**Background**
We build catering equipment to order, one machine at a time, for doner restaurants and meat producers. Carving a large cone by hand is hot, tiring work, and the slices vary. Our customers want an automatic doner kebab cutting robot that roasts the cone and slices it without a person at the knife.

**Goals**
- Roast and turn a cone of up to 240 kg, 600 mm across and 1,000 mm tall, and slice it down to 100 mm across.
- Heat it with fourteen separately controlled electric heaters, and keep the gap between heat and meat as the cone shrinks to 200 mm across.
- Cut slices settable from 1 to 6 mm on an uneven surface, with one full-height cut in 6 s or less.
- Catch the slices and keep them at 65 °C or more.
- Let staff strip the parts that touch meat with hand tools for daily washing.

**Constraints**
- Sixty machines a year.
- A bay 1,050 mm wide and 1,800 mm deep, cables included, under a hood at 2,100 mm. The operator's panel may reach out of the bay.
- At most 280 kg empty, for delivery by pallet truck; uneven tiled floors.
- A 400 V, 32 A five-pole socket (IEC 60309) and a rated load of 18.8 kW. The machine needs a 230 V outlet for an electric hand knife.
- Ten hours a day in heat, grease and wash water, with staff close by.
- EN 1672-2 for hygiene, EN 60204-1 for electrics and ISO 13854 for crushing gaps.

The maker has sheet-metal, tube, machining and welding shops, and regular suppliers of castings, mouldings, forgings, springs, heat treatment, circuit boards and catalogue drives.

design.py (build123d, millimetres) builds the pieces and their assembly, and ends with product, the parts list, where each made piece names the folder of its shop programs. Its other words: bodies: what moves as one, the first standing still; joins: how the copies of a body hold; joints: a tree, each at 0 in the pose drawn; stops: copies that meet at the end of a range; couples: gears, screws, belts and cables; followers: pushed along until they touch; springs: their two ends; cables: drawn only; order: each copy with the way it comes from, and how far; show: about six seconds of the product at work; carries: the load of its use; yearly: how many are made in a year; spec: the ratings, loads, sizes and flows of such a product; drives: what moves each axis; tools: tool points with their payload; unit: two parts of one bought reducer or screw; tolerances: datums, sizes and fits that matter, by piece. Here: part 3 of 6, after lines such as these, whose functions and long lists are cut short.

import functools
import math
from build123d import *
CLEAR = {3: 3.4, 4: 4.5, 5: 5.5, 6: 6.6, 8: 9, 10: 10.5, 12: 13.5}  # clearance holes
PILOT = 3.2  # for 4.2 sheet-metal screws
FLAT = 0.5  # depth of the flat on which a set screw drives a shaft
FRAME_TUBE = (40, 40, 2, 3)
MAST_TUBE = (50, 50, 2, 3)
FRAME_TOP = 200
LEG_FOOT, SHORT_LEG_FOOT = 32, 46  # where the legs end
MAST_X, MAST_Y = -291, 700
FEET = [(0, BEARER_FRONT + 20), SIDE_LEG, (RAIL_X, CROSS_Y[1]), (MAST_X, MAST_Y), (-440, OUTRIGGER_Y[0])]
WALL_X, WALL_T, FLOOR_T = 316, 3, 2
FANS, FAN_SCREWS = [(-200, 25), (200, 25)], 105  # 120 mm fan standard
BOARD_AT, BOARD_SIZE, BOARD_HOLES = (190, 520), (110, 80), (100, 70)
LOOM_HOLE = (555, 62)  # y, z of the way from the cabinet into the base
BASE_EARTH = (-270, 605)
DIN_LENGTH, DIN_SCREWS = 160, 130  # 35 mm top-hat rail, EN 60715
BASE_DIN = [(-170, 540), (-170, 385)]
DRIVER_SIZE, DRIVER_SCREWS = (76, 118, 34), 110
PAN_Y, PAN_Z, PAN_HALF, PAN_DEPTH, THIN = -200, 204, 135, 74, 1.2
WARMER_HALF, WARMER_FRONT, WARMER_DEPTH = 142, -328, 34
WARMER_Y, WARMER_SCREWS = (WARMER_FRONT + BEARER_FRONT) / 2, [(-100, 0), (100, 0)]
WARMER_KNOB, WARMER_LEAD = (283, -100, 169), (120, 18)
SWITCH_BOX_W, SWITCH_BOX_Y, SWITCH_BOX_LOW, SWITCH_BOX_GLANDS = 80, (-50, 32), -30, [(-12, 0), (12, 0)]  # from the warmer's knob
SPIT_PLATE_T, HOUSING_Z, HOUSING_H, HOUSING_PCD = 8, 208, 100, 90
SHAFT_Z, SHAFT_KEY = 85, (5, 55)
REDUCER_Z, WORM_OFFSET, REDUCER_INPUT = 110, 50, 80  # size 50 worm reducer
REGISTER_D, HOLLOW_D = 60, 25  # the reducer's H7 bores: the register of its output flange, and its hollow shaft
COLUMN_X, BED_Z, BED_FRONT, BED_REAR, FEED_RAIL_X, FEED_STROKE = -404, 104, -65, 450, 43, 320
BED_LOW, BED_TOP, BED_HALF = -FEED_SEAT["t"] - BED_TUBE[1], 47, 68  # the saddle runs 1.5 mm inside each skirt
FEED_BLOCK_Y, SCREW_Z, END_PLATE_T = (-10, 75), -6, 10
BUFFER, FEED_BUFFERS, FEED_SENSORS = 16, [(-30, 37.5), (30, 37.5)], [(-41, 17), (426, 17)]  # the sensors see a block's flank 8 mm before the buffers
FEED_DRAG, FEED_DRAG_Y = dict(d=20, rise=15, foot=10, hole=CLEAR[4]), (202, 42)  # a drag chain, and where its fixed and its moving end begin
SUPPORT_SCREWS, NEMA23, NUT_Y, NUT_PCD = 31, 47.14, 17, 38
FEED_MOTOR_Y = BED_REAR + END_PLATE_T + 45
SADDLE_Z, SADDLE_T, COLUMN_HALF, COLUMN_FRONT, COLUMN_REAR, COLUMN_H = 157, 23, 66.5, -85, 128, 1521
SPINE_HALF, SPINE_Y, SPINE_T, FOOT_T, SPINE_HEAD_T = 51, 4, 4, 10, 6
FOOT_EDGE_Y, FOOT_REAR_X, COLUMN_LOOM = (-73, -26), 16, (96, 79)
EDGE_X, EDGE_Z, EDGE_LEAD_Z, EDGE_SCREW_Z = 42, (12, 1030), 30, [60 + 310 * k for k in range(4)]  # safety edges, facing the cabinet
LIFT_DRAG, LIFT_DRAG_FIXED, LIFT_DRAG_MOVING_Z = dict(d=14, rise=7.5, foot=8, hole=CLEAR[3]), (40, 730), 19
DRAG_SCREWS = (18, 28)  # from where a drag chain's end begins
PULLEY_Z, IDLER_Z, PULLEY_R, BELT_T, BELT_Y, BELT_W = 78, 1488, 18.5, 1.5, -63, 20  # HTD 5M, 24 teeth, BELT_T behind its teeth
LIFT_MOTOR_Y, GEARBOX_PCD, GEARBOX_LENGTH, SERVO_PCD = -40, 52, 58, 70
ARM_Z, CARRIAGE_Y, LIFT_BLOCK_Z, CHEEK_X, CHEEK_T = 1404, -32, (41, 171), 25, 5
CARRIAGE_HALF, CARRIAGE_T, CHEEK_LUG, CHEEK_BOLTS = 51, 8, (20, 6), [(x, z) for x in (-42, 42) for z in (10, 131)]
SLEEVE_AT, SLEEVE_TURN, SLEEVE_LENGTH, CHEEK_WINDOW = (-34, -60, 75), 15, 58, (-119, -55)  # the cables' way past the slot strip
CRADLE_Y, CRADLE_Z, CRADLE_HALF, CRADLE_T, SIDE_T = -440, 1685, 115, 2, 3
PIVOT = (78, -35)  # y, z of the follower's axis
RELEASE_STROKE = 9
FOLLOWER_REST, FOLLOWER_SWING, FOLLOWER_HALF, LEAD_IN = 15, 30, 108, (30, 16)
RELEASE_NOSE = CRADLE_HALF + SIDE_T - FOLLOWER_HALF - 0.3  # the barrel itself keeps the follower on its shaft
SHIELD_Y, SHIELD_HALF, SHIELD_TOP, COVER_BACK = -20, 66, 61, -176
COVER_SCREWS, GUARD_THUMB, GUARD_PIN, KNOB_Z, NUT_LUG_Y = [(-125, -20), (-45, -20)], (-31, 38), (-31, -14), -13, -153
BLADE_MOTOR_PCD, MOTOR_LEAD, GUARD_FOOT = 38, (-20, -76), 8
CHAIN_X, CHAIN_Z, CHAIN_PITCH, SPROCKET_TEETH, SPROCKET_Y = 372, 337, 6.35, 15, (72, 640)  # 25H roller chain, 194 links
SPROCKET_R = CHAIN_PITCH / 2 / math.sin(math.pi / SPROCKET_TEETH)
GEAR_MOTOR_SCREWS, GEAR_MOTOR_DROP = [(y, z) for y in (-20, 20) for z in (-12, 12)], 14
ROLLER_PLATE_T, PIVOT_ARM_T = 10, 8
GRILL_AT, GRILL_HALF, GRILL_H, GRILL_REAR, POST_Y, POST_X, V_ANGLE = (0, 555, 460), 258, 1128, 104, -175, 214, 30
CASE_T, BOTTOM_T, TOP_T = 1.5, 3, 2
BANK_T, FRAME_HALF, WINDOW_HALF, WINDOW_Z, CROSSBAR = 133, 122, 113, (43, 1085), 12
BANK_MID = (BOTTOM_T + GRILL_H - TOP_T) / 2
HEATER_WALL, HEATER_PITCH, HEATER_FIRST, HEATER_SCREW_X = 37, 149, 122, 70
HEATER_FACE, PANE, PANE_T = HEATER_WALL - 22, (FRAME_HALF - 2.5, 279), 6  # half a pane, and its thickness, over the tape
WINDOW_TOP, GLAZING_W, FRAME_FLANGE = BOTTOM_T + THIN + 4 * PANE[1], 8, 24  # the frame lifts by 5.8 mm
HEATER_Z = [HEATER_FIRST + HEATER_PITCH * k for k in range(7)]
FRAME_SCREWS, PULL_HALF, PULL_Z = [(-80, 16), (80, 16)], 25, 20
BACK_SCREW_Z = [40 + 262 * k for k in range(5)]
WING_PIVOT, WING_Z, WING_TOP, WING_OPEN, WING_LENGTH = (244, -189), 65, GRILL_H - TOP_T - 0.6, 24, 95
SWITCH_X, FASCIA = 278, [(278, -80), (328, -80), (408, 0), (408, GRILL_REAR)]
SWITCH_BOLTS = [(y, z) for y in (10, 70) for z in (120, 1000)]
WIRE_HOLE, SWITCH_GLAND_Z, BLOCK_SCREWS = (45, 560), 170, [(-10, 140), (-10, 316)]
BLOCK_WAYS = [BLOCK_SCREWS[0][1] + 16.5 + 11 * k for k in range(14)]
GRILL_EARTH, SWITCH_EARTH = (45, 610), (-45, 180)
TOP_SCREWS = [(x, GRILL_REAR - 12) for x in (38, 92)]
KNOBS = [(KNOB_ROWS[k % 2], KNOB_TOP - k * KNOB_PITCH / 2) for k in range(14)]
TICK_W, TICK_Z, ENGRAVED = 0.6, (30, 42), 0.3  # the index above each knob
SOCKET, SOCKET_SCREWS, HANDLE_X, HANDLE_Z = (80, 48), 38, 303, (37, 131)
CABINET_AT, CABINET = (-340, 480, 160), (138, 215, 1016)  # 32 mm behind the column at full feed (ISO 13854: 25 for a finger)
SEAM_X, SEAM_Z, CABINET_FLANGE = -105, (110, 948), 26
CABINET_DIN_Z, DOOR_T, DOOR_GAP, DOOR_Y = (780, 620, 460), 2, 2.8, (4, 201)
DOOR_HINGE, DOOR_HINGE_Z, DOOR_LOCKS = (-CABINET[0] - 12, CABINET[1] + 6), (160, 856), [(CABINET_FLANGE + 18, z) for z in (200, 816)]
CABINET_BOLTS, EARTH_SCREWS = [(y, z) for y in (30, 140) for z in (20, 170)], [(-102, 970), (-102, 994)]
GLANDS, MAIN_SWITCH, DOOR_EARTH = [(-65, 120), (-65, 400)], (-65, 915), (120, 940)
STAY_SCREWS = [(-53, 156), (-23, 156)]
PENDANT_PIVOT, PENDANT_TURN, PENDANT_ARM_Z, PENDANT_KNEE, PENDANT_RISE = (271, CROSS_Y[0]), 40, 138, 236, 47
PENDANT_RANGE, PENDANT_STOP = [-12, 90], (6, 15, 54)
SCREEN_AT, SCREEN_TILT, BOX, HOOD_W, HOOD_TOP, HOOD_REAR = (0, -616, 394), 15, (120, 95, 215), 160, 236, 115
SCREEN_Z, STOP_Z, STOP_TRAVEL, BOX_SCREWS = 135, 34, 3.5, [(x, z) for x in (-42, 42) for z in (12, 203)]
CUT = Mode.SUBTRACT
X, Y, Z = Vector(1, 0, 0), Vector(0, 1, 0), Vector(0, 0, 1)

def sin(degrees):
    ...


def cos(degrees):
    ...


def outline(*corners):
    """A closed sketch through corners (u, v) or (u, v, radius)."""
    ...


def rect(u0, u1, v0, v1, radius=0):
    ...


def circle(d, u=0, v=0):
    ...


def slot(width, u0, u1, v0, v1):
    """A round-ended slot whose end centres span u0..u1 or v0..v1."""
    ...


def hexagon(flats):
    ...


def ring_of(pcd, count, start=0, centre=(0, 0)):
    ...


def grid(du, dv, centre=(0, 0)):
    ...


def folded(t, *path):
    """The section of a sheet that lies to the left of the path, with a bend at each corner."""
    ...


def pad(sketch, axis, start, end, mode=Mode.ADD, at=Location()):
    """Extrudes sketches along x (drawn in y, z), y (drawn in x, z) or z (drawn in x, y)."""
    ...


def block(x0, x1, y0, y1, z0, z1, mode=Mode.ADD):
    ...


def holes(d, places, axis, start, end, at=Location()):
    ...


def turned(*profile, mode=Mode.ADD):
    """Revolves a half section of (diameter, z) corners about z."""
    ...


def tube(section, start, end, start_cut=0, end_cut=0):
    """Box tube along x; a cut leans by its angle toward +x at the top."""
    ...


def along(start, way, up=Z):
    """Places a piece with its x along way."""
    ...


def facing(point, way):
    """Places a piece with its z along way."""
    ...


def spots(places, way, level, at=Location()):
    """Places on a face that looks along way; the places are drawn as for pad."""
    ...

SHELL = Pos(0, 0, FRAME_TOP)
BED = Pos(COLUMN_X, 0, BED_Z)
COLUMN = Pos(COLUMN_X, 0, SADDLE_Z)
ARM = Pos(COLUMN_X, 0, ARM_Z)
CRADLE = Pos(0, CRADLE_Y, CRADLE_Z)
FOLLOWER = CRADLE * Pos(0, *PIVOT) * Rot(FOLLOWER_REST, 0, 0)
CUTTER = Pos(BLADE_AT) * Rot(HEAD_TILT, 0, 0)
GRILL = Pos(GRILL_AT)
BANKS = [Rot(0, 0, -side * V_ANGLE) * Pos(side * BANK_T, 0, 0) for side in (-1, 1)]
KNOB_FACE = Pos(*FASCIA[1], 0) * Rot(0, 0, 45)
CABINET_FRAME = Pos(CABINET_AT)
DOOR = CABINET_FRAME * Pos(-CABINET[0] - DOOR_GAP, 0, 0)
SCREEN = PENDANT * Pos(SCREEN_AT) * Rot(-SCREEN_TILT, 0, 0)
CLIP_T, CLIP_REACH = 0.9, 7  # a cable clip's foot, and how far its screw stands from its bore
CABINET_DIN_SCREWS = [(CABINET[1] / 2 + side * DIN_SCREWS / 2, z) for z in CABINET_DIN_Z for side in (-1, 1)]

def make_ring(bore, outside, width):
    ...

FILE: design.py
def make_window_frame():  # lifts off its pegs by the pull, and the panes then slide out at its top
    bend = 2 * THIN
    with BuildPart() as part:
        pad(folded(THIN, (-FRAME_HALF, 10), (-FRAME_HALF, 0), (FRAME_HALF, 0), (FRAME_HALF, 10)), "z", BOTTOM_T + bend, WINDOW_TOP)
        pad(folded(THIN, (0, WINDOW_TOP), (0, BOTTOM_T), (FRAME_FLANGE, BOTTOM_T)), "x", bend - FRAME_HALF, FRAME_HALF - bend)
        low, high = BANK_MID - CROSSBAR / 2, BANK_MID + CROSSBAR / 2
        pad([outline((-WINDOW_HALF, WINDOW_Z[0], 8), (WINDOW_HALF, WINDOW_Z[0], 8), (WINDOW_HALF, low, 1), (-WINDOW_HALF, low, 1)),
             outline((-WINDOW_HALF, high, 1), (WINDOW_HALF, high, 1), (WINDOW_HALF, WINDOW_Z[1], 8), (-WINDOW_HALF, WINDOW_Z[1], 8))], "y", 0, THIN, CUT)
        holes(CLEAR[5], FRAME_SCREWS, "z", 0, BOTTOM_T + THIN)
    return part.part


GLAZING_Y = THIN + PANE_T + 0.2


def make_glazing_strip():  # makes a channel of the frame's side
    with BuildPart() as part:
        block(-GLAZING_W / 2, GLAZING_W / 2, GLAZING_Y, GLAZING_Y + THIN, BOTTOM_T + 2 * THIN, WINDOW_TOP)
    return part.part


def make_frame_tie():  # its holes slide on the tips of two screws in the grill's top
    half = FRAME_HALF - THIN
    with BuildPart() as part:
        pad(outline((-half, GLAZING_Y + THIN), (half, GLAZING_Y + THIN), (half, FRAME_FLANGE, 3), (-half, FRAME_FLANGE, 3)), "z", -THIN, 0)
        holes(CLEAR[4], FRAME_SCREWS, "z", -THIN, 0)
    return part.part


PULL_D, PULL_OUT, PULL_RISE, PULL_BEND = 4, 18, 42, 6


def make_wire_pull():
    with BuildPart() as part:
        with BuildLine() as path:
            FilletPolyline((-PULL_HALF, 0, 0), (-PULL_HALF, -PULL_OUT, 0), (-PULL_HALF, -PULL_OUT, PULL_RISE), (PULL_HALF, -PULL_OUT, PULL_RISE), (PULL_HALF, -PULL_OUT, 0), (PULL_HALF, 0, 0), radius=PULL_BEND)
        with BuildSketch(Plane((-PULL_HALF, 0, 0), z_dir=-Y)):
            Circle(PULL_D / 2)
        sweep(path=path.wire())
    return part.part


def make_wing():
    half, side, bend = (WING_TOP - WING_Z) / 2, 12, 2 * CASE_T
    with BuildPart() as part:
        pad(folded(CASE_T, (side + 13, -WING_LENGTH - 6), (side, -WING_LENGTH), (side, 9)), "z", bend - half, half - bend)
        pad(folded(CASE_T, (-9, -half), (side, -half), (side, half), (-9, half)), "y", -30, 9)
        pad([outline((-10, -4), (-10, -31), (6, -31)), outline((-10, 2), (-3, 10), (-10, 10))], "z", -half, half, CUT)
        holes(6.2, [(0, 0)], "z", -half, half)
    return part.part


def make_wing_bracket():
    reach = WING_PIVOT[1] - POST_Y
    with BuildPart() as part:
        pad(folded(2, (0, 0), (0, WING_Z - 0.6), (reach - 10, WING_Z - 0.6)), "x", -11, 11)
        holes(6.2, [(0, reach)], "z", WING_Z - 3, WING_Z)
    return part.part

def make_switch_fascia(ticks=True):
    with BuildPart() as part:
        pad(folded(CASE_T, *FASCIA, (FASCIA[-1][0] - 22, GRILL_REAR)), "z", 2, GRILL_H - 2)
        holes(10.2, KNOBS, "y", 0, CASE_T, KNOB_FACE)  # M10 bushes of the energy regulators
        holes(36, [SOCKET], "y", 0, CASE_T, KNOB_FACE)
        holes(PILOT, grid(SOCKET_SCREWS, SOCKET_SCREWS, SOCKET), "y", 0, CASE_T, KNOB_FACE)
        holes(CLEAR[6], [(HANDLE_X, z) for z in HANDLE_Z], "y", FASCIA[0][1], FASCIA[0][1] + CASE_T)
        holes(PILOT, [(FASCIA[-1][0] - 13, z) for z in BACK_SCREW_Z], "y", GRILL_REAR - CASE_T, GRILL_REAR)
        if ticks:
            pad([rect(u - TICK_W / 2, u + TICK_W / 2, z + TICK_Z[0], z + TICK_Z[1]) for u, z in KNOBS], "y", 0, ENGRAVED, CUT, KNOB_FACE)
    return part.part


def make_switch_wall():
    with BuildPart() as part:
        pad(folded(CASE_T, (22, GRILL_REAR), (0, GRILL_REAR), (0, FASCIA[0][1] + CASE_T)), "z", 2, GRILL_H - 2)
        holes(CLEAR[8], SWITCH_BOLTS, "x", 0, CASE_T)
        holes(40, [WIRE_HOLE], "x", 0, CASE_T)
        holes(PILOT, BLOCK_SCREWS, "x", 0, CASE_T)
        holes(CLEAR[5], [SWITCH_EARTH], "x", 0, CASE_T)
        holes(PILOT, [(13, z) for z in BACK_SCREW_Z], "y", GRILL_REAR - CASE_T, GRILL_REAR)
    return part.part


def make_switch_cap():
    with BuildPart() as part:
        pad(outline(*[(x - SWITCH_X, y, 3) for x, y in FASCIA], (0, GRILL_REAR, 3)), "z", 0, 2)
        holes(CLEAR[4], TOP_SCREWS, "z", 0, 2)  # in the lower cap they drain
    return part.part


def make_switch_back():
    width, top = FASCIA[-1][0] - SWITCH_X, GRILL_H - 2
    with BuildPart() as part:
        pad(rect(0, width, 0, top - 2 * CASE_T, 2), "y", 0, CASE_T)
        pad(folded(CASE_T, (CASE_T, top - 20), (CASE_T, top), (-22, top)), "x", 24, width - 24)
        holes(PILOT, [(x, y - GRILL_REAR) for x, y in TOP_SCREWS], "z", top - CASE_T, top)
        holes(CLEAR[4], [(x, z) for x in (13, width - 13) for z in BACK_SCREW_Z], "y", 0, CASE_T)
        holes(32.2, [(width / 2, SWITCH_GLAND_Z)], "y", 0, CASE_T)  # M32 gland
    return part.part


def make_wire_duct():
    return make_ring(39, 46, SWITCH_X - GRILL_HALF)


def make_switch_spacer():
    return make_ring(CLEAR[8], 20, SWITCH_X - GRILL_HALF)


# ---------------------------------------------------------------- rear cabinet
def make_cabinet():
    w, d, h = CABINET
    with BuildPart() as part:
        pad(folded(CASE_T, (-w, CABINET_FLANGE), (-w, 0), (0, 0), (0, d), (-w, d), (-w, d - CABINET_FLANGE)), "z", 2, h - 2)
        block(SEAM_X - 2, SEAM_X + 2, 0, CASE_T, *SEAM_Z, CUT)  # a panel joint, shut from behind
        block(SEAM_X, SEAM_X + 40, 0, CASE_T, SEAM_Z[1] - CASE_T, SEAM_Z[1], CUT)
        holes(CLEAR[4], EARTH_SCREWS, "y", 0, CASE_T)
        holes(32.2, GLANDS, "y", d - CASE_T, d)  # M32 glands
        holes(22.3, [MAIN_SWITCH], "y", d - CASE_T, d)  # 22 mm panel hole, IEC 60947
        holes(PILOT, CABINET_DIN_SCREWS, "x", -CASE_T, 0)
        holes(CLEAR[5], CABINET_BOLTS, "x", -CASE_T, 0)
        holes(44, [(LOOM_HOLE[0] - CABINET_AT[1], LOOM_HOLE[1] + FRAME_TOP - CABINET_AT[2])], "x", -CASE_T, 0)
    return part.part


def make_seam_backing():  # seam-welded all round behind the cabinet's joint
    with BuildPart() as part:
        pad(rect(SEAM_X - 10, SEAM_X + 48, SEAM_Z[0] - 8, SEAM_Z[1] + 8, 3), "y", 0, THIN)
    return part.part


def make_door_sill():  # with the cabinet's flanges it makes the land for the door's seal
    with BuildPart() as part:
        block(0, CASE_T, CABINET_FLANGE, CABINET[1] - CABINET_FLANGE, 0, CABINET_FLANGE - 2)
    return part.part


def make_cabinet_cap():
    with BuildPart() as part:
        pad(rect(-CABINET[0], 0, 0, CABINET[1], 3), "z", 0, 2)
        holes(PILOT, STAY_SCREWS, "z", 0, 2)  # in the lower cap they drain
    return part.part


def make_cabinet_stay():  # ties the cabinet's top to the mast
    x, y, row = MAST_X - MAST_TUBE[0] / 2 - CABINET_AT[0], MAST_Y - CABINET_AT[1], STAY_SCREWS[0][1]
    with BuildPart() as part:
        pad(outline((x, y - 20), (x, y + 20), (x - 24, y + 20, 10), (-68, row + 14, 10), (-68, row - 14, 5), (-10, row - 14, 10)), "z", 0, 3)
        holes(CLEAR[5], STAY_SCREWS, "z", 0, 3)
    return part.part


def make_loom_duct():
    return make_ring(43, 50, -WALL_X - CABINET_AT[0])


def make_cabinet_spacer():
    return make_ring(CLEAR[5], 12, -WALL_X - CABINET_AT[0])


def make_cabinet_door():
    with BuildPart() as part:
        pad(rect(*DOOR_Y, 4, CABINET[2] - 4, 3), "x", -DOOR_T, 0)
        holes(CLEAR[5], [DOOR_EARTH], "x", -DOOR_T, 0)
        holes(22.3, DOOR_LOCKS, "x", -DOOR_T, 0)
    return part.part


# ---------------------------------------------------------------- pendant
def make_pendant_arm():
    with BuildPart() as part:
        tube(FRAME_TUBE, -30, PENDANT_KNEE, 0, -PENDANT_RISE / 2)
        holes(CLEAR[10], [(0, 0)], "z", -20, 20)
    return part.part


def riser_length():
    """From the knee to the back plate."""
    normal = Vector(0, cos(SCREEN_TILT), -sin(SCREEN_TILT))
    knee = Vector(0, -PENDANT_KNEE, PENDANT_ARM_Z) - Vector(SCREEN_AT)
    return (knee.dot(normal) - BOX[1] - 3) / cos(PENDANT_RISE - SCREEN_TILT)


def make_pendant_riser():
    with BuildPart() as part:
        tube(FRAME_TUBE, 0, riser_length(), PENDANT_RISE / 2, PENDANT_RISE - SCREEN_TILT)
    return part.part


def make_pendant_stop():
    t, w, h = PENDANT_STOP
    with BuildPart() as part:
        block(-t, 0, 0, w, -h, 0)
    return part.part


def make_friction_disc():
    with BuildPart() as part:
        pad(circle(38) - circle(CLEAR[10]), "z", 0, 2)
    return part.part


def make_pendant_back():
    half, wide = BOX[0] / 2, HOOD_W / 2 - CASE_T
    with BuildPart() as part:
        pad(outline((-half, 0, 2), (half, 0, 2), (half, 75), (wide, 85), (wide, HOOD_TOP - CASE_T, 2), (-wide, HOOD_TOP - CASE_T, 2), (-wide, 85), (-half, 75)), "y", 0, 3)
        holes(CLEAR[4], BOX_SCREWS, "y", 0, 3)
        holes(26, [(0, 61)], "y", 0, 3)
    return part.part


def make_pendant_hood():
    with BuildPart() as part:
        pad(folded(CASE_T, (-39, HOOD_TOP + 15), (-39, HOOD_TOP - CASE_T), (HOOD_REAR, HOOD_TOP - CASE_T)), "x", -HOOD_W / 2, HOOD_W / 2)
    return part.part


def make_hood_cheek():
    with BuildPart() as part:
        pad(outline((-22, HOOD_TOP - CASE_T), (10, 154, 60), (16, 63, 14), (45, 63), (HOOD_REAR, 85, 3), (HOOD_REAR, HOOD_TOP - CASE_T)), "x", 0, CASE_T)
    return part.part


def make_pendant_box():
    w, d, h = BOX
    with BuildPart() as part:
        pad(folded(CASE_T, (d, h - 22), (d, h), (0, h), (0, 0), (d, 0), (d, 22)), "x", CASE_T - w / 2, w / 2 - CASE_T)
        pad(rect(-46.5, 46.5, SCREEN_Z - 59.5, SCREEN_Z + 59.5, 1), "y", 0, CASE_T, CUT)  # panel cut-out of a 3.5 inch screen
        holes(22.3, [(0, STOP_Z)], "y", 0, CASE_T)  # 22 mm panel hole, IEC 60947
        holes(PILOT, BOX_SCREWS, "y", d - CASE_T, d)
    return part.part


def make_pendant_side():
    with BuildPart() as part:
        pad(rect(0, BOX[1], 0, BOX[2], 3), "x", 0, CASE_T)
    return part.part


def make_interface_board():
    with BuildPart() as part:
        pad(rect(-BOARD_SIZE[0] / 2, BOARD_SIZE[0] / 2, -BOARD_SIZE[1] / 2, BOARD_SIZE[1] / 2), "z", 0, 1.6)
        holes(3.2, grid(*BOARD_HOLES), "z", 0, 1.6)
    return part.part


# ---------------------------------------------------------------- standard parts
SCREW_HEADS = {"ISO4762": {3: (5.5, 3), 4: (7, 4), 5: (8.5, 5), 6: (10, 6), 8: (13, 8), 10: (16, 10)},
               "ISO7380": {3: (5.7, 1.65), 4: (7.6, 2.2), 5: (9.5, 2.75), 6: (10.5, 3.3), 8: (14, 4.4)}, "TAPPING": {4.2: (8, 3.5)}}
NUTS = {"ISO4032": {5: (8, 4.7), 6: (10, 5.2), 8: (13, 6.8), 12: (18, 10.8)}, "ISO4035": {5: (8, 2.5), 10: (16, 5)}, "ISO7040": {10: (16, 11.4)}, "DIN980": {6: (10, 6)}, "DIN1587": {6: (10, 12)}}
WASHERS = {"DIN137": {6: (6.4, 12, 0.5), 8: (8.4, 16, 0.5), 10: (10.5, 20, 0.5)}, "ISO7089": {8: (8.4, 16, 1.6), 10: (10.5, 20, 2)},
           "DIN6798": {3: (3.2, 6, 0.4), 4: (4.3, 8, 0.5), 5: (5.3, 10, 0.6), 8: (8.4, 15, 0.8)}}


@functools.cache
def make_standard(code):
    """A screw, nut, washer or pin by its standard's name and size."""
    kind, size = code.split()
    d, *rest = [float(n) for n in size.lstrip("M").split("x")]
    with BuildPart() as part:
        if kind in SCREW_HEADS:
            head, h = SCREW_HEADS[kind][d]
            crown = head - 0.2 * h if kind == "ISO4762" else head / 2
            turned((0, -rest[0]), (0.8 * d, -rest[0]), (d, 0.1 * d - rest[0]), (d, 0), (head, 0), (head, h * (0.9 if kind == "ISO4762" else 0.3)), (crown, h), (0, h))
            pad(hexagon(0.7 * d if kind == "ISO4762" else 0.55 * d), "z", 0.45 * h, h, CUT)
        elif kind in NUTS:
            flats, h = NUTS[kind][d]
            pad(hexagon(flats), "z", 0, min(h, 0.85 * d))
            if h > 0.85 * d:
                turned((0, 0), (0.94 * flats, 0), (0.94 * flats, h, 4.6 if kind == "DIN1587" else 1), (0, h))
            holes(d, [(0, 0)], "z", 0, 7.2 if kind == "DIN1587" else h)
        elif kind in WASHERS:
            bore, outside, t = WASHERS[kind][d]
            pad(circle(outside) - circle(bore), "z", 0, t)
        elif kind == "DIN6799":
            pad(circle(12) - circle(d) - rect(0, 7, -2.6, 2.6), "z", 0, 0.7)
        elif kind == "STANDOFF":
            pad(circle(4.2) - circle(d), "z", 0, rest[0])
        elif kind == "BALL":
            Sphere(d / 2)
        else:  # rods and set screws hang below z = 0; pins and magnets stand on it
            pad(circle(d), "z", 0, -rest[0] if kind in ("ROD", "ISO4026") else rest[0])
    return part.part


def make_shoulder_screw(head, h, shoulder, length, thread, reach):
    with BuildPart() as part:
        turned((0, -length - reach), (thread, -length - reach), (thread, -length), (shoulder, -length), (shoulder, 0), (head, 0), (head, h - 0.5), (head - 1, h), (0, h))
        pad(hexagon(0.6 * thread), "z", 0.3 * h, h, CUT)
    return part.part


def make_dog_screw():  # ISO 4028 M8 x 14
    with BuildPart() as part:
        turned((0, -14), (5.5, -14), (5.5, -9), (8, -8.5), (8, 0), (0, 0))
        pad(hexagon(4), "z", -4, 0, CUT)
    return part.part


def make_foot_pad():
    with BuildPart() as part:
        turned((0, 0), (42, 0), (42, 4), (18, 18), (0, 18))
    return part.part


def make_foot_stem():
    with BuildPart() as part:
        pad(hexagon(14), "z", 18, 22)
        pad(circle(12), "z", 22, 62)
    return part.part


def make_key():
    with BuildPart() as part:
        pad(slot(8, 0, 0, 4, SHAFT_KEY[1] - SHAFT_KEY[0] - 4), "x", 0, 7)
    return part.part


def make_cone_bearing(inner):  # 30206: 30 x 62 x 17.25
    with BuildPart() as part:
        turned(*([(30, 1.25), (42, 1.25), (50, 17.25), (30, 17.25)] if inner else [(41.5, 0), (62, 0), (62, 14), (48.5, 14)]))
    return part.part


# ---------------------------------------------------------------- bought drives and guides
def make_motor_case(size, length, pilot, shaft, screws, hole):
    """A square-flanged motor that lies below z = 0."""
    half, waist = size / 2, math.dist(screws[0], (0, 0)) / math.sqrt(2) - 6
    with BuildPart() as part:
        pad(rect(-half, half, -half, half, 4), "z", -6, 0)
        pad(rect(-half, half, -waist, waist, 2), "z", -length, -6)
        pad(rect(-waist, waist, -half, half, 2), "z", -length, -6)
        pad(circle(pilot), "z", 0, 1.6)
        holes(hole, screws, "z", -6, 0)
        holes(size / 2 + 0.6, [(0, 0)], "z", 24 - length, -11)
        holes(shaft + 0.06, [(0, 0)], "z", 10 - length, 2)
    return part.part


def make_rotor(size, length, shaft, out, flat=0, key=False):
    """flat: the length of a flat at the shaft's tip, toward +x."""
    with BuildPart() as part:
        pad(circle(shaft), "z", 11 - length, out)
        pad(circle(size / 2), "z", 24.1 - length, -11.1)
        if flat:
            block(shaft / 2 - FLAT, shaft, -shaft, shaft, out - flat, out, CUT)
        if key:
            block(0, shaft / 2 + 2, -2.5, 2.5, out - 24, out - 2)
    return part.part


def make_blade_motor():
    with BuildPart() as part:
        turned((0, -105), (53, -105), (57, -103), (57, 0), (25, 0), (25, 2), (8.06, 2), (8.06, -11), (29.1, -11), (29.1, -81), (8.06, -81), (8.06, -95), (0, -95))
        holes(4, ring_of(BLADE_MOTOR_PCD, 4, 45), "z", -8, 0)
        pad(circle(10, MOTOR_LEAD[0], MOTOR_LEAD[1] - SHIELD_Y), "y", 15, 27)
    return part.part


def make_worm_box():
    top = FRAME_TOP - REDUCER_Z
    with BuildPart() as part:
        pad(rect(-60, 84, -60, 60, 14), "z", -43, 43)
        pad(circle(76), "z", 43, top - 12)
        pad(rect(-55, 55, -55, 55, 12), "z", top - 12, top)
        pad(circle(60, WORM_OFFSET, 0), "y", 60, REDUCER_INPUT - 10)
        pad(rect(WORM_OFFSET - 43, WORM_OFFSET + 43, -43, 43, 4), "y", REDUCER_INPUT - 10, REDUCER_INPUT)
        holes(40.06, [(0, 0)], "z", -43, 43)
        holes(75, [(0, 0)], "z", -10.1, 10.1)
        holes(REGISTER_D, [(0, 0)], "z", 43, top)
        holes(26.06, [(WORM_OFFSET, 0)], "y", -50, REDUCER_INPUT)
        holes(30, [(WORM_OFFSET, 0)], "y", -45.1, -39.9)
        holes(73.1, [(WORM_OFFSET, 0)], "y", REDUCER_INPUT - 2, REDUCER_INPUT)
        holes(8, ring_of(HOUSING_PCD, 4, 45), "z", top - 12, top)
        holes(6, grid(69.6, 69.6, (WORM_OFFSET, 0)), "y", REDUCER_INPUT - 10, REDUCER_INPUT)  # NEMA 34 flange
    return part.part


def make_worm_wheel():
    with BuildPart() as part:
        turned((HOLLOW_D, -46), (40, -46), (40, -10), (73, -10), (73, 10), (40, 10), (40, 46), (HOLLOW_D, 46))
        block(0, 15.8, -4, 4, -46, 46, CUT)
    return part.part


def make_worm():
    with BuildPart() as part:
        turned((0, -49), (26, -49), (26, -45), (29.5, -45), (29.5, -40), (26, -40), (26, 76), (14, 76), (14, 46), (0, 46))
        block(0, 9.3, -2.5, 2.5, 46, 76, CUT)
    return part.part


def make_planetary_case():
    """Its output face is z = 0."""
    with BuildPart() as part:
        turned((17.06, 3), (40, 3), (40, 0), (60, 0), (60, 12 - GEARBOX_LENGTH), (22.06, 12 - GEARBOX_LENGTH), (22.06, -30), (44, -30), (44, -9.9), (17.06, -9.9))
        pad(rect(-30, 30, -30, 30, 4) - circle(22.06), "z", -GEARBOX_LENGTH, 12 - GEARBOX_LENGTH)
        holes(50.1, [(0, 0)], "z", -GEARBOX_LENGTH, 2 - GEARBOX_LENGTH)
        holes(5, ring_of(GEARBOX_PCD, 4, 45), "z", -9, 0)
        holes(4, ring_of(SERVO_PCD, 4, 45), "z", -GEARBOX_LENGTH, 10 - GEARBOX_LENGTH)
        holes(5, [(0, 7 - GEARBOX_LENGTH)], "x", 0, 30)  # reaches the input hub's screw
    return part.part


def make_planetary_output():
    with BuildPart() as part:
        turned((0, -24), (43, -24), (43, -10), (17, -10), (17, 10), (14, 10), (14, 35), (0, 35))
        block(-2.5, 2.5, 0, 9, 12, 34)
    return part.part


def make_planetary_input():
    with BuildPart() as part:
        turned((0, -24.5), (30, -24.5), (30, -29.9), (22, -29.9), (22, 3 - GEARBOX_LENGTH), (11, 3 - GEARBOX_LENGTH), (11, -32), (0, -32))
        holes(4, [(0, 7 - GEARBOX_LENGTH)], "x", 0, 11)
    return part.part


def make_timing_pulley(bore):
    with BuildPart() as part:
        turned((bore, -13), (44, -13), (44, -11), (2 * PULLEY_R, -11), (2 * PULLEY_R, 11), (44, 11), (44, 13), (bore, 13))
        holes(3, ring_of(2 * PULLEY_R - 1, 24, 7.5), "z", -11, 11)
        if bore > 15:
            holes(26.2, [(0, 0)], "z", -8.1, 8.1)  # the idler's bearings
        else:
            block(-2.5, 2.5, 0, 9.3, -13, 13, CUT)
            holes(4, [(0, 0)], "x", 0, PULLEY_R)
    return part.part


def make_idler_sleeve():
    with BuildPart() as part:
        turned((8.2, -14), (15, -14), (15, -8), (26, -8), (26, 8), (15, 8), (15, 14), (8.2, 14))
    return part.part


def make_lift_belt():  # its teeth are left out
    with BuildPart() as part:
        pad(slot(2 * (PULLEY_R + BELT_T), 0, 0, 0, IDLER_Z - PULLEY_Z) - slot(2 * PULLEY_R, 0, 0, 0, IDLER_Z - PULLEY_Z), "y", -BELT_W / 2, BELT_W / 2)
    return part.part


def rail_section(size, play=0):
    w, h = size["width"] / 2 + play, size["height"]
    half = [(w, -play), (w, h - 9 + play), (w - 2, h - 7 + play), (w - 2, h - 5 - play), (w, h - 3 - play), (w, h + play)]
    return outline(*half, *[(-y, z) for y, z in half[::-1]])


def make_profile_rail(size, length, screws):
    places = [min(screws) + 60 * k for k in range(int(length - min(screws)) // 60 + 1)]  # the catalogue's 60 mm pitch
    with BuildPart() as part:
        pad(rail_section(size), "x", 0, length)
        holes(CLEAR[size["screw"]], [(x, 0) for x in places], "z", 0, size["height"])
        holes(SCREW_HEADS["ISO4762"][size["screw"]][0] + 1, [(x, 0) for x in places], "z", size["seat"], size["height"])
    return part.part


def make_rail_block(size):
    w, length, h = size["block"]
    with BuildPart() as part:
        pad(rect(-w / 2, w / 2, 4.5, h, 1) - rail_section(size, 0.03), "x", -length / 2, length / 2)
        holes(size["screw"], grid(*size["holes"][::-1]), "z", h - 6, h)
    return part.part


def make_ball_screw():
    front, rear = BED_FRONT + 15, BED_REAR - 27
    with BuildPart() as part:
        turned((0, BED_FRONT + 2), (10, BED_FRONT + 2), (10, front), (16, front), (16, rear), (12, rear), (12, BED_REAR - 1), (10, BED_REAR - 1), (10, BED_REAR + 30), (0, BED_REAR + 30))
        block(-5, 5, -6, FLAT - 5, BED_REAR + 16, BED_REAR + 30, CUT)  # for the coupling's screw
    return part.part


def make_ball_nut():
    with BuildPart() as part:
        pad(circle(28), "z", -32, 0)
        pad(circle(48) & rect(-20, 20, -25, 25), "z", 0, 10)
        holes(16.06, [(0, 0)], "z", -32, 10)
        holes(CLEAR[5], ring_of(NUT_PCD, 4, 45), "z", 0, 10)
    return part.part


def make_screw_support(length):
    with BuildPart() as part:
        pad(rect(-22, 22, -22, 22, 6), "z", 0, 12)
        pad(circle(34), "z", 12, length - 0.5)
        holes(18.06, [(0, 0)], "z", 0, length)
        holes(24.2, [(0, 0)], "z", 3.95, length - 3.95)
        holes(4, grid(SUPPORT_SCREWS, SUPPORT_SCREWS), "z", 0, 12)
    return part.part


def make_support_race(length, bore):
    with BuildPart() as part:
        turned((bore, 2), (18, 2), (18, 4), (24, 4), (24, length - 4), (18, length - 4), (18, length), (bore, length))
    return part.part


def make_coupling():
    with BuildPart() as part:
        turned((10, 0), (25, 0), (25, 10), (24, 10), (24, 20), (25, 20), (25, 30), (8, 30), (8, 15), (10, 15))
        holes(4, [(0, 5), (0, 25)], "y", 0, 13)
    return part.part


def make_motor_standoff():
    with BuildPart() as part:
        pad(hexagon(8), "z", 0, 45)
        pad(circle(5), "z", -8, 0)
        holes(5, [(0, 0)], "z", 33, 45)
    return part.part


def make_buffer():
    with BuildPart() as part:
        turned((0, -6), (5, -6), (5, 0), (BUFFER, 0), (BUFFER, BUFFER, 1), (0, BUFFER))
    return part.part


def make_limit_sensor(reach, length=50):
    """An M8 x 1 barrel that stands reach beyond its lock nut."""
    with BuildPart() as part:
        pad(circle(8), "z", -reach, length - reach)
        pad(hexagon(11), "z", 0, 4)
    return part.part


def make_sprocket(bore, hub):
    with BuildPart() as part:
        pad(circle(2 * SPROCKET_R + 5), "z", -1.4, 1.4)
        holes(3.9, ring_of(2 * SPROCKET_R, SPROCKET_TEETH), "z", -2, 2)
        holes(4.6, ring_of(2 * SPROCKET_R + 4.4, SPROCKET_TEETH), "z", -2, 2)
        pad(circle(2 * SPROCKET_R - 6), "z", -hub, 4)
        holes(bore, [(0, 0)], "z", -hub, 4)
        if hub > 10:
            holes(4, [(0, -7.5)], "x", 0, SPROCKET_R)
    return part.part


def make_chain():  # its links are drawn as two bands with rollers
    span = SPROCKET_Y[1] - SPROCKET_Y[0]
    band = slot(2 * SPROCKET_R + 6, 0, span, 0, 0) - slot(2 * SPROCKET_R - 6, 0, span, 0, 0)
    with BuildPart() as part:
        pad(band, "x", -4, -1.7)
        pad(band, "x", 1.7, 4)
        pad([circle(3.3, CHAIN_PITCH * k, z) for k in range(3, round(span / CHAIN_PITCH) - 2) for z in (-SPROCKET_R, SPROCKET_R)], "x", -1.7, 1.7)
    return part.part


def make_gear_motor():
    with BuildPart() as part:
        pad(rect(-29, 29, -19 - GEAR_MOTOR_DROP, 16, 3), "z", -36, 0)
        pad(circle(34, -GEAR_MOTOR_DROP, -19), "x", -110, -29)
        holes(10.06, [(0, 0)], "z", -30, 0)
        holes(27, [(0, 0)], "z", -24.1, -11.9)
        holes(4, GEAR_MOTOR_SCREWS, "z", -8, 0)
    return part.part


def make_gear_motor_shaft():
    out = CHAIN_X + 5 - WALL_X + WALL_T
    with BuildPart() as part:
        turned((0, -29), (10, -29), (10, -24), (26, -24), (26, -12), (10, -12), (10, out), (0, out))
        block(4.2, 6, -5, 5, out - 16, out, CUT)
    return part.part


def make_track_roller():  # stud and ring are drawn as one
    with BuildPart() as part:
        turned((0, -ROLLER_PLATE_T), (10, -ROLLER_PLATE_T), (10, 0), (14, 0), (14, 8), (26, 8), (26, 20), (0, 20))
    return part.part


def make_rest_stud():
    with BuildPart() as part:
        turned((0, -9), (8, -9), (8, 0), (14, 0), (14, 1), (10, 1), (10, 15), (14, 15), (14, 22, 1), (0, 22))
    return part.part


def make_star_screw():
    with BuildPart() as part:
        pad(circle(63), "z", 58, 74)
        holes(18, ring_of(72, 7), "z", 58, 74)
        turned((0, 0), (7, 0), (7, 3), (10, 4.5), (10, 50), (26, 50), (26, 58), (0, 58))
    return part.part


def make_wing_screw():
    with BuildPart() as part:
        turned((0, 0), (5, 0), (5, 12), (9, 12), (9, 21), (0, 21))
        pad(rect(-19, 19, 20, 33, 4), "x", -2.5, 2.5)
    return part.part


def make_thumb_screw():  # DIN 464
    with BuildPart() as part:
        turned((0, -10), (5, -10), (5, 0), (10, 0), (10, 7), (20, 7), (20, 11.5, 1), (0, 11.5))
    return part.part


def make_release_barrel():
    with BuildPart() as part:
        turned((6.06, -RELEASE_NOSE), (12, -RELEASE_NOSE), (12, 0), (19, 0), (19, 28), (6.06, 28), (6.06, 9 + RELEASE_STROKE), (10.2, 9 + RELEASE_STROKE), (10.2, 5), (6.06, 5))
    return part.part


def make_release_pin():
    with BuildPart() as part:
        turned((0, -14.5), (5, -14.5), (6, -14), (6, 5), (10, 5), (10, 9), (6, 9), (6, 36), (0, 36))
        with Locations((0, 0, 44)):
            Sphere(11.5)
    return part.part


# ---------------------------------------------------------------- bought electrics
def make_heater_tray():
    with BuildPart() as part:
        block(-117, 117, HEATER_FACE - 4.5, HEATER_WALL, -73.5, 73.5)
        block(-114, 114, HEATER_FACE - 4.5, HEATER_FACE, -74, 74, CUT)
        pad(circle(24), "y", HEATER_WALL, HEATER_WALL + 12)
        holes(4, [(-HEATER_SCREW_X, 0), (HEATER_SCREW_X, 0)], "y", HEATER_WALL - 10, HEATER_WALL)
    return part.part


def make_heater_ribbon():
    pitch, half = 22.8, 86
    with BuildPart() as part:
        with BuildSketch(Plane.XZ.offset(-HEATER_FACE)):
            with BuildLine():
                FilletPolyline(*[(x * half * (-1) ** k - 6 * (k in (0, 5) and x * (-1) ** k < 0), (k - 2.5) * pitch) for k in range(6) for x in (-1, 1)], radius=11)
            trace(line_width=12)
        extrude(amount=3)
    return part.part


def make_pane():
    with BuildPart() as part:
        block(1 - PANE[0], PANE[0] - 1, THIN + 1, THIN + PANE_T - 1, 1 - PANE[1], PANE[1] - 1)
    return part.part


def make_pane_tape():
    with BuildPart() as part:
        pad(rect(-PANE[0], PANE[0], -PANE[1], PANE[1]) - rect(5.5 - PANE[0], PANE[0] - 5.5, 5.5 - PANE[1], PANE[1] - 5.5), "y", THIN, THIN + PANE_T)
        block(1 - PANE[0], PANE[0] - 1, THIN + 1, THIN + PANE_T - 1, 1 - PANE[1], PANE[1] - 1, CUT)
    return part.part


def make_regulator():
    with BuildPart() as part:
        block(-23, 23, -23, 23, -26.5, -CASE_T)
        pad(circle(10), "z", -CASE_T, 6)
        holes(6.06, [(0, 0)], "z", -10, 6)
        holes(20.2, [(0, 0)], "z", -16.05, -9.95)
    return part.part


def make_regulator_spindle():
    with BuildPart() as part:
        turned((0, -16), (20, -16), (20, -10), (6, -10), (6, 20), (0, 20))
        block(1.6, 4, -4, 4, 6.5, 20, CUT)
    return part.part


def make_knob():
    with BuildPart() as part:
        turned((0, 7), (30, 7), (30, 1), (55, 1), (55, 4), (48, 10, 4), (0, 11))
        pad(outline((-24, 8), (24, 8), (21, 26, 4), (-21, 26, 4)), "x", -6.5, 6.5)
        pad(circle(6) - rect(1.6, 4, -4, 4), "z", 6, 20, CUT)
    return part.part


def make_socket():
    with BuildPart() as part:
        pad(rect(-25, 25, -25, 25, 6), "z", 0, 4)
        turned((0, -28), (35, -28), (35, 0), (44, 0), (44, 20, 2), (0, 20))
        pad(rect(-13, 13, 10, 31, 3), "z", 4, 17)
        holes(CLEAR[4], grid(SOCKET_SCREWS, SOCKET_SCREWS), "z", 0, 4)
    return part.part


def make_handle():
    span = HANDLE_Z[1] - HANDLE_Z[0]
    with BuildPart() as part:
        pad(outline((0, -10), (-36, 2, 8), (-36, span - 2, 8), (0, span + 10), (0, span - 8), (-24, span - 12, 4), (-24, 12, 4), (0, 8)), "x", -9, 9)
        holes(6, [(0, 0), (0, span)], "y", -12, 0)
    return part.part


def make_gland(d, bore, flats, stub, length):
    with BuildPart() as part:
        turned((bore, -stub), (d, -stub), (d, 0), (flats, 0), (flats, 0.75 * length), (flats - length / 4, length), (bore, length))
        pad(hexagon(flats) - circle(bore), "z", 0, 6)
    return part.part


def make_mains_plug():  # IEC 60309, 32 A, 5 poles
    with BuildPart() as part:
        turned((0, 0), (30, 0), (44, 30), (64, 50), (64, 105), (74, 105), (74, 115), (62, 115), (62, 160), (56, 160), (56, 118), (0, 118))
        pad([circle(6, *p) for p in ring_of(30, 5)], "z", 118, 156)
    return part.part


def make_grommet(sheet, d=30):
    """Lines a hole in a sheet that lies on z = 0."""
    lip = d + (5 if sheet < 3 else 2.5)
    with BuildPart() as part:
        turned((d - 5, -2), (lip, -2), (lip, 0), (d, 0), (d, sheet), (lip, sheet), (lip, sheet + 2), (d - 5, sheet + 2))
    return part.part


def make_cable_clip(d):
    """A P-clip that lies on z = 0, its bore along y and its foot toward +x."""
    with BuildPart() as part:
        pad(circle(d + 2, 0, d / 2 + 1) - circle(d, 0, d / 2 + 1), "y", -6, 6)
        pad(rect(0, d / 2 + CLIP_REACH + 4, 0, CLIP_T), "y", -6, 6)
        holes(CLEAR[4], [(d / 2 + CLIP_REACH, 0)], "z", 0, 1)
    return part.part


def make_gland_nut(d, flats, h):
    with BuildPart() as part:
        pad(hexagon(flats) - circle(d), "z", 0, h)
    return part.part


def make_drag_chain_end(size):
    """An end bracket that stands on z = 0; the chain leaves it toward -x and its cables toward +x."""
    r, rise, foot = size["d"] / 2, size["rise"], size["foot"] / 2
    with BuildPart() as part:
        pad(rect(-r - 2, r + 2, rise - r - 0.5, rise + r, 1), "x", 0, 12)
        block(0, 12, -foot, foot, 0, rise - r)
        block(12, DRAG_SCREWS[1] + 5, -foot, foot, 0, CASE_T)
        holes(2 * r - 3, [(0, rise)], "x", 0, 12)
        holes(size["hole"], [(x, 0) for x in DRAG_SCREWS], "z", 0, CASE_T)
    return part.part


def make_safety_edge_rail():
    with BuildPart() as part:
        block(-12.5, 12.5, 0, 7, *EDGE_Z)
        holes(4, [(0, z) for z in EDGE_SCREW_Z], "y", 0, 7)
    return part.part


def make_safety_edge():
    with BuildPart() as part:
        pad(outline((-12.5, 7), (12.5, 7), (10, 20, 8), (-10, 20, 8)), "z", *EDGE_Z)
    return part.part


def make_door_seal():
    inner = CABINET_FLANGE - 1
    with BuildPart() as part:
        pad(rect(inner - 10, CABINET[1] - inner + 10, inner - 10, CABINET[2] - inner + 10) - rect(inner, CABINET[1] - inner, inner, CABINET[2] - inner), "x", 0, 4)
    return part.part


def make_door_hinge():
    with BuildPart() as part:
        turned((0, -30), (12, -30, 3), (12, 0), (7, 0), (7, 20), (0, 20))
        block(0, 27, -6, -3, -26, 0)
    return part.part


def make_door_hinge_eye():
    door = -CABINET[0] - DOOR_GAP - DOOR_T - DOOR_HINGE[0]
    with BuildPart() as part:
        turned((0, 0), (12, 0), (12, 30, 3), (0, 30))
        block(door - 3, door, -36, 0, 0, 26)
        holes(7.1, [(0, 0)], "z", 0, 21)
    return part.part


LOCK_REACH = DOOR_T + DOOR_GAP + CASE_T  # from the door's face to the back of the cabinet's flange


def make_door_lock():
    with BuildPart() as part:
        turned((10.06, -8), (28, -8), (28, -DOOR_T), (22, -DOOR_T), (22, 6), (10.06, 6), (10.06, -1), (14.2, -1), (14.2, -5), (10.06, -5))
    return part.part

def make_door_lock_cam():
    with BuildPart() as part:
        turned((0, -11.2), (10, -11.2), (10, -4.9), (14, -4.9), (14, -1.1), (10, -1.1), (10, 0), (0, 0))
        pad(rect(-3.5, 3.5, -3.5, 3.5), "z", 0, 6)  # for a square key
        pad(rect(-30, 9, -9, 9, 4), "z", -11.2, -8.2)
        pad(outline((-9, -8.2), (9, -8.2), (2, -LOCK_REACH), (-2, -LOCK_REACH)), "x", -26, -20)  # its ramps draw the door onto the seal
    return part.part


DIN_SECTION = [(-17.5, 7.5), (-17.5, 6.5), (-13.5, 6.5), (-13.5, 0), (13.5, 0), (13.5, 6.5), (17.5, 6.5), (17.5, 7.5), (12.5, 7.5), (12.5, 1), (-12.5, 1), (-12.5, 7.5)]


def make_din_rail():
    with BuildPart() as part:
        pad(outline(*DIN_SECTION), "x", -DIN_LENGTH / 2, DIN_LENGTH / 2)
        holes(CLEAR[4], [(-DIN_SCREWS / 2, 0), (DIN_SCREWS / 2, 0)], "z", 0, 1)
    return part.part


def make_din_device(width, height, depth):
    h = height / 2
    latch = [(16.5, 7.5), (16.5, 24), (17.5, 24), (17.5, 6.5), (17, 6.5), (17.6, 4.5), (18.7, 4.5), (18.7, 24), (20.2, 24), (20.2, 3)]
    half = latch + [(h, 3), (h, depth - 16), (h - 14, depth - 16), (h - 14, depth)]
    with BuildPart() as part:
        pad(outline(*half, *[(-y, z) for y, z in half[::-1]]), "x", -width / 2, width / 2)
        holes(5, [(x + 4.5 - width / 2, y) for x in range(0, int(width) - 8, 9) for y in (7 - h, h - 7)], "z", depth - 22, depth)  # terminals
    return part.part


def make_driver():
    w, length, h = DRIVER_SIZE
    with BuildPart() as part:
        block(-w / 2, w / 2, -length / 2, length / 2, 0, 3)
        block(-w / 2, w / 2 - 12, 10 - length / 2, length / 2 - 10, 3, h)
        block(w / 2 - 12, w / 2, 14 - length / 2, length / 2 - 14, 3, 18)  # plug-in terminals
        holes(CLEAR[4], [(0, -DRIVER_SCREWS / 2), (0, DRIVER_SCREWS / 2)], "z", 0, 3)
    return part.part


def make_fan():
    with BuildPart() as part:
        pad(rect(-60, 60, -60, 60, 5) - circle(114), "z", 0, 25)
        pad(circle(42), "z", 0, 22)
        pad(rect(-58, 58, -3, 3), "z", 0, 3)
        pad(rect(-3, 3, -58, 58), "z", 0, 3)
        for k in range(7):
            pad(rect(-12, 12, -0.6, 0.6), "x", 18, 54, at=Rot(0, 0, 360 * k / 7) * Pos(0, 0, 13) * Rot(35, 0, 0))
        holes(4, grid(FAN_SCREWS, FAN_SCREWS), "z", 0, 25)
    return part.part


def make_fan_filter():
    with BuildPart() as part:
        pad(rect(-62, 62, -62, 62, 5), "z", -8, 0)
        pad([rect(-46, 46, y - 4, y + 4) for y in range(-44, 45, 11)], "z", -8, 0, CUT)
        holes(CLEAR[4], grid(FAN_SCREWS, FAN_SCREWS), "z", -8, 0)
    return part.part


def make_warmer_plate():  # the pan's bottom lies on it
    top = PAN_Z - FRAME_TOP + WARMER_DEPTH - CASE_T
    with BuildPart() as part:
        block(-120, 120, -52, 52, top - 8, top)
        chamfer(part.faces().sort_by(Axis.Z)[-1].edges(), 2)
        pad([circle(12, *p) for p in WARMER_SCREWS], "z", 0, top - 8)
        holes(4, WARMER_SCREWS, "z", 0, 12)
    return part.part


def make_earth_bar():
    with BuildPart() as part:
        block(-5, 5, 0, 9, -12, 38)
        holes(4, [(0, 0), (0, EARTH_SCREWS[1][1] - EARTH_SCREWS[0][1])], "y", 0, 9)
        holes(5, [(4.5, z) for z in (-7, 8, 16, 32)], "x", -5, 5)
    return part.part


def make_terminal_block():
    (y, low), (_, high) = BLOCK_SCREWS
    with BuildPart() as part:
        pad(rect(y - 14, y + 14, low - 6, high + 6, 3), "x", 0, 4)
        pad(rect(y - 14, y + 14, low + 6, high - 6, 2), "x", 4, 28)
        holes(CLEAR[4], BLOCK_SCREWS, "x", 0, 4)
        holes(5, [(y - 7, z) for z in BLOCK_WAYS] + [(y + 7, z) for z in BLOCK_WAYS[:5]], "x", 22, 28)
        pad([rect(y - 2.5, y + 2.5, z - 4, z + 4, 1) for z in BLOCK_WAYS], "x", 28, 31)  # fuse carriers
    return part.part


def make_panel_switch(width, depth, travel):
    """A switch behind a panel whose face is z = 0, with a 22 mm bush."""
    with BuildPart() as part:
        pad(rect(-width / 2, width / 2, -20, 20, 3), "z", -CASE_T - depth, -CASE_T)
        pad(circle(22), "z", -CASE_T, 12)
        holes(10.06, [(0, 0)], "z", -20, 12)
        holes(16.2, [(0, 0)], "z", -28 - travel, -20)
    return part.part


def make_switch_spindle():
    with BuildPart() as part:
        turned((0, -28), (16, -28), (16, -20), (10, -20), (10, 24), (0, 24))
        block(3.5, 6, -6, 6, 16, 24, CUT)
    return part.part


def make_operator(mushroom):
    """A stop mushroom, or a main switch's handle."""
    with BuildPart() as part:
        turned((0, 16), *([(34, 16), (40, 18), (40, 28, 5), (0, 30)] if mushroom else [(48, 16), (48, 20), (20, 20), (20, 27), (0, 27)]))
        if not mushroom:
            pad(rect(-5, 5, -22, 22, 3), "z", 20, 34)
        pad(circle(10) - rect(3.5, 6, -6, 6), "z", 16, 24, CUT)
    return part.part


def make_stop_label():
    with BuildPart() as part:
        pad(rect(-22, 22, -24, 30, 2) - circle(22.3), "z", 0, 2)
    return part.part


def make_screen_case():
    with BuildPart() as part:
        pad(rect(-52, 52, -65, 65, 4), "y", -6, 0)
        block(-46.5, 46.5, 0, 46, -59.5, 59.5)
        block(-30, 30, -6, -5, -38, 38, CUT)
        for side in (-1, 1):  # spring latches behind the panel
            pad(rect(side * 43, side * 47, 0, 28), "z", -12, 12, CUT)
            pad(outline(*[(side * x, y) for x, y in ((45.3, 0.5), (46.5, 0.5), (46.5, CASE_T), (47.1, CASE_T), (46.5, 5), (46.5, 28), (45.3, 28))]), "z", -10, 10)
    return part.part


def make_screen_glass():
    with BuildPart() as part:
        block(-30, 30, -6, -5, -38, 38)
    return part.part


# ---------------------------------------------------------------- places of repeated units and fixings
SIDES = (-1, 1)
FEED_AXIS = BED * facing((0, 0, SCREW_Z), Y)  # z along the ball screw
LIFT_AXIS = COLUMN * facing((0, LIFT_MOTOR_Y, PULLEY_Z), -Y)  # z out of the reducer
SPIT_MOTOR = facing((WORM_OFFSET, REDUCER_INPUT, REDUCER_Z), -Y)
FEED_MOTOR = BED * facing((0, FEED_MOTOR_Y, SCREW_Z), -Y)
SERVO = LIFT_AXIS * Pos(0, 0, -GEARBOX_LENGTH)
GEAR_MOTOR = facing((WALL_X - WALL_T, SPROCKET_Y[1], CHAIN_Z), X)
SPROCKETS = [facing((CHAIN_X, y, CHAIN_Z), X) for y in SPROCKET_Y]
RELEASE = CRADLE * facing((CRADLE_HALF + SIDE_T, *PIVOT), X)
KNOB_AXIS = CUTTER * facing((0, COVER_BACK - 3, KNOB_Z), Y)
REGULATORS = spots(KNOBS, -Y, 0, GRILL * KNOB_FACE) + [facing(WARMER_KNOB, X)]
SOCKET_AT = GRILL * KNOB_FACE * facing((SOCKET[0], 0, SOCKET[1]), -Y)
HEATERS = [GRILL * bank * Pos(0, 0, z) for bank in BANKS for z in HEATER_Z]
RIBBONS = [place * Rot(0, 180 * (k < 7), 0) for k, place in enumerate(HEATERS)]
PANES = [GRILL * bank * Pos(0, 0, BOTTOM_T + THIN + k * PANE[1]) for bank in BANKS for k in (1, 3)]
DIN_RAILS = [SHELL * Pos(x, y, FLOOR_T) for x, y in BASE_DIN] + spots([(CABINET[1] / 2, z) for z in CABINET_DIN_Z], -X, -CASE_T, CABINET_FRAME)
DEVICES = {name: (DIN_RAILS[rail] * Pos(x, 0, 0), size) for name, rail, x, size in [
    ("PLC", 0, -15, (130, 110, 85)), ("Safety relay", 0, 63, (22.5, 100, 114)), ("Motor supply", 1, -17, (125, 124, 127)), ("Control supply", 1, 63, (32, 125, 113)),
    ("Heater breaker", 2, -36, (72, 85, 75)), ("Control breaker-1", 2, 19, (36, 85, 75)), ("Control breaker-2", 2, 56, (36, 85, 75)),
    ("Contactor-1", 3, -52, (55, 85, 95)), ("Contactor-2", 3, 4, (55, 85, 95)), ("Socket breaker", 3, 52, (36, 85, 75)), ("Terminal strip", 4, 0, (130, 55, 48))]}
MAINS_PLUG = facing((-200, 690, 37), -Y)
GLAND_PLACES = spots(GLANDS, Y, CABINET[1], CABINET_FRAME) + spots([(SWITCH_X + 65, SWITCH_GLAND_Z)], Y, GRILL_REAR + CASE_T, GRILL)
WARMER_GLANDS = spots(SWITCH_BOX_GLANDS, -X, -SWITCH_BOX_W, Pos(WARMER_KNOB))
MAIN_SWITCH_AT = spots([MAIN_SWITCH], Y, CABINET[1], CABINET_FRAME)[0]
HINGES = [CABINET_FRAME * Pos(*DOOR_HINGE, z) for z in DOOR_HINGE_Z]
LOCKS = spots(DOOR_LOCKS, -X, -DOOR_T, DOOR)
FEED_ENDS = [BED * along((-COLUMN_HALF - THIN - FEED_DRAG["rise"], FEED_DRAG_Y[0], BED_LOW), Y), COLUMN * along((-COLUMN_HALF - THIN, FEED_DRAG_Y[1], COLUMN_LOOM[1]), Y, -X)]
LIFT_ENDS = [COLUMN * along((-SPINE_HALF, *LIFT_DRAG_FIXED), Z, -X), ARM * along((-CARRIAGE_HALF, CARRIAGE_Y - CARRIAGE_T / 2, LIFT_DRAG_MOVING_Z), Z, -X)]
EDGES = [COLUMN * Pos(side * EDGE_X, COLUMN_REAR, 0) for side in SIDES]
SLEEVE_WAY = Vector(sin(SLEEVE_TURN), -cos(SLEEVE_TURN), 0)
LEVER = FOLLOWER * Pos(-FOLLOWER_HALF, 0, 0)
STOP_AT = SCREEN * facing((0, 0, STOP_Z), -Y)
EARTH_STUDS = {"base": spots([BASE_EARTH], -Z, 0, SHELL)[0], "switch": spots([SWITCH_EARTH], -X, SWITCH_X, GRILL)[0], "grill": spots([GRILL_EARTH], X, GRILL_HALF, GRILL)[0],
               "door": spots([DOOR_EARTH], -X, -DOOR_T, DOOR)[0]}
EARTH_WASHERS = {name: place * facing((0, 0, -{"base": FLOOR_T, "door": DOOR_T}.get(name, CASE_T)), -Z) for name, place in EARTH_STUDS.items()}
FOOT_PLATES = [Pos(*FEET[k], SHORT_LEG_FOOT if k in (0, 2) else LEG_FOOT) for k in (0, 1, 2, 4, 3)]
SPROCKET_POST = facing((WALL_X, SPROCKET_Y[0], CHAIN_Z), X)
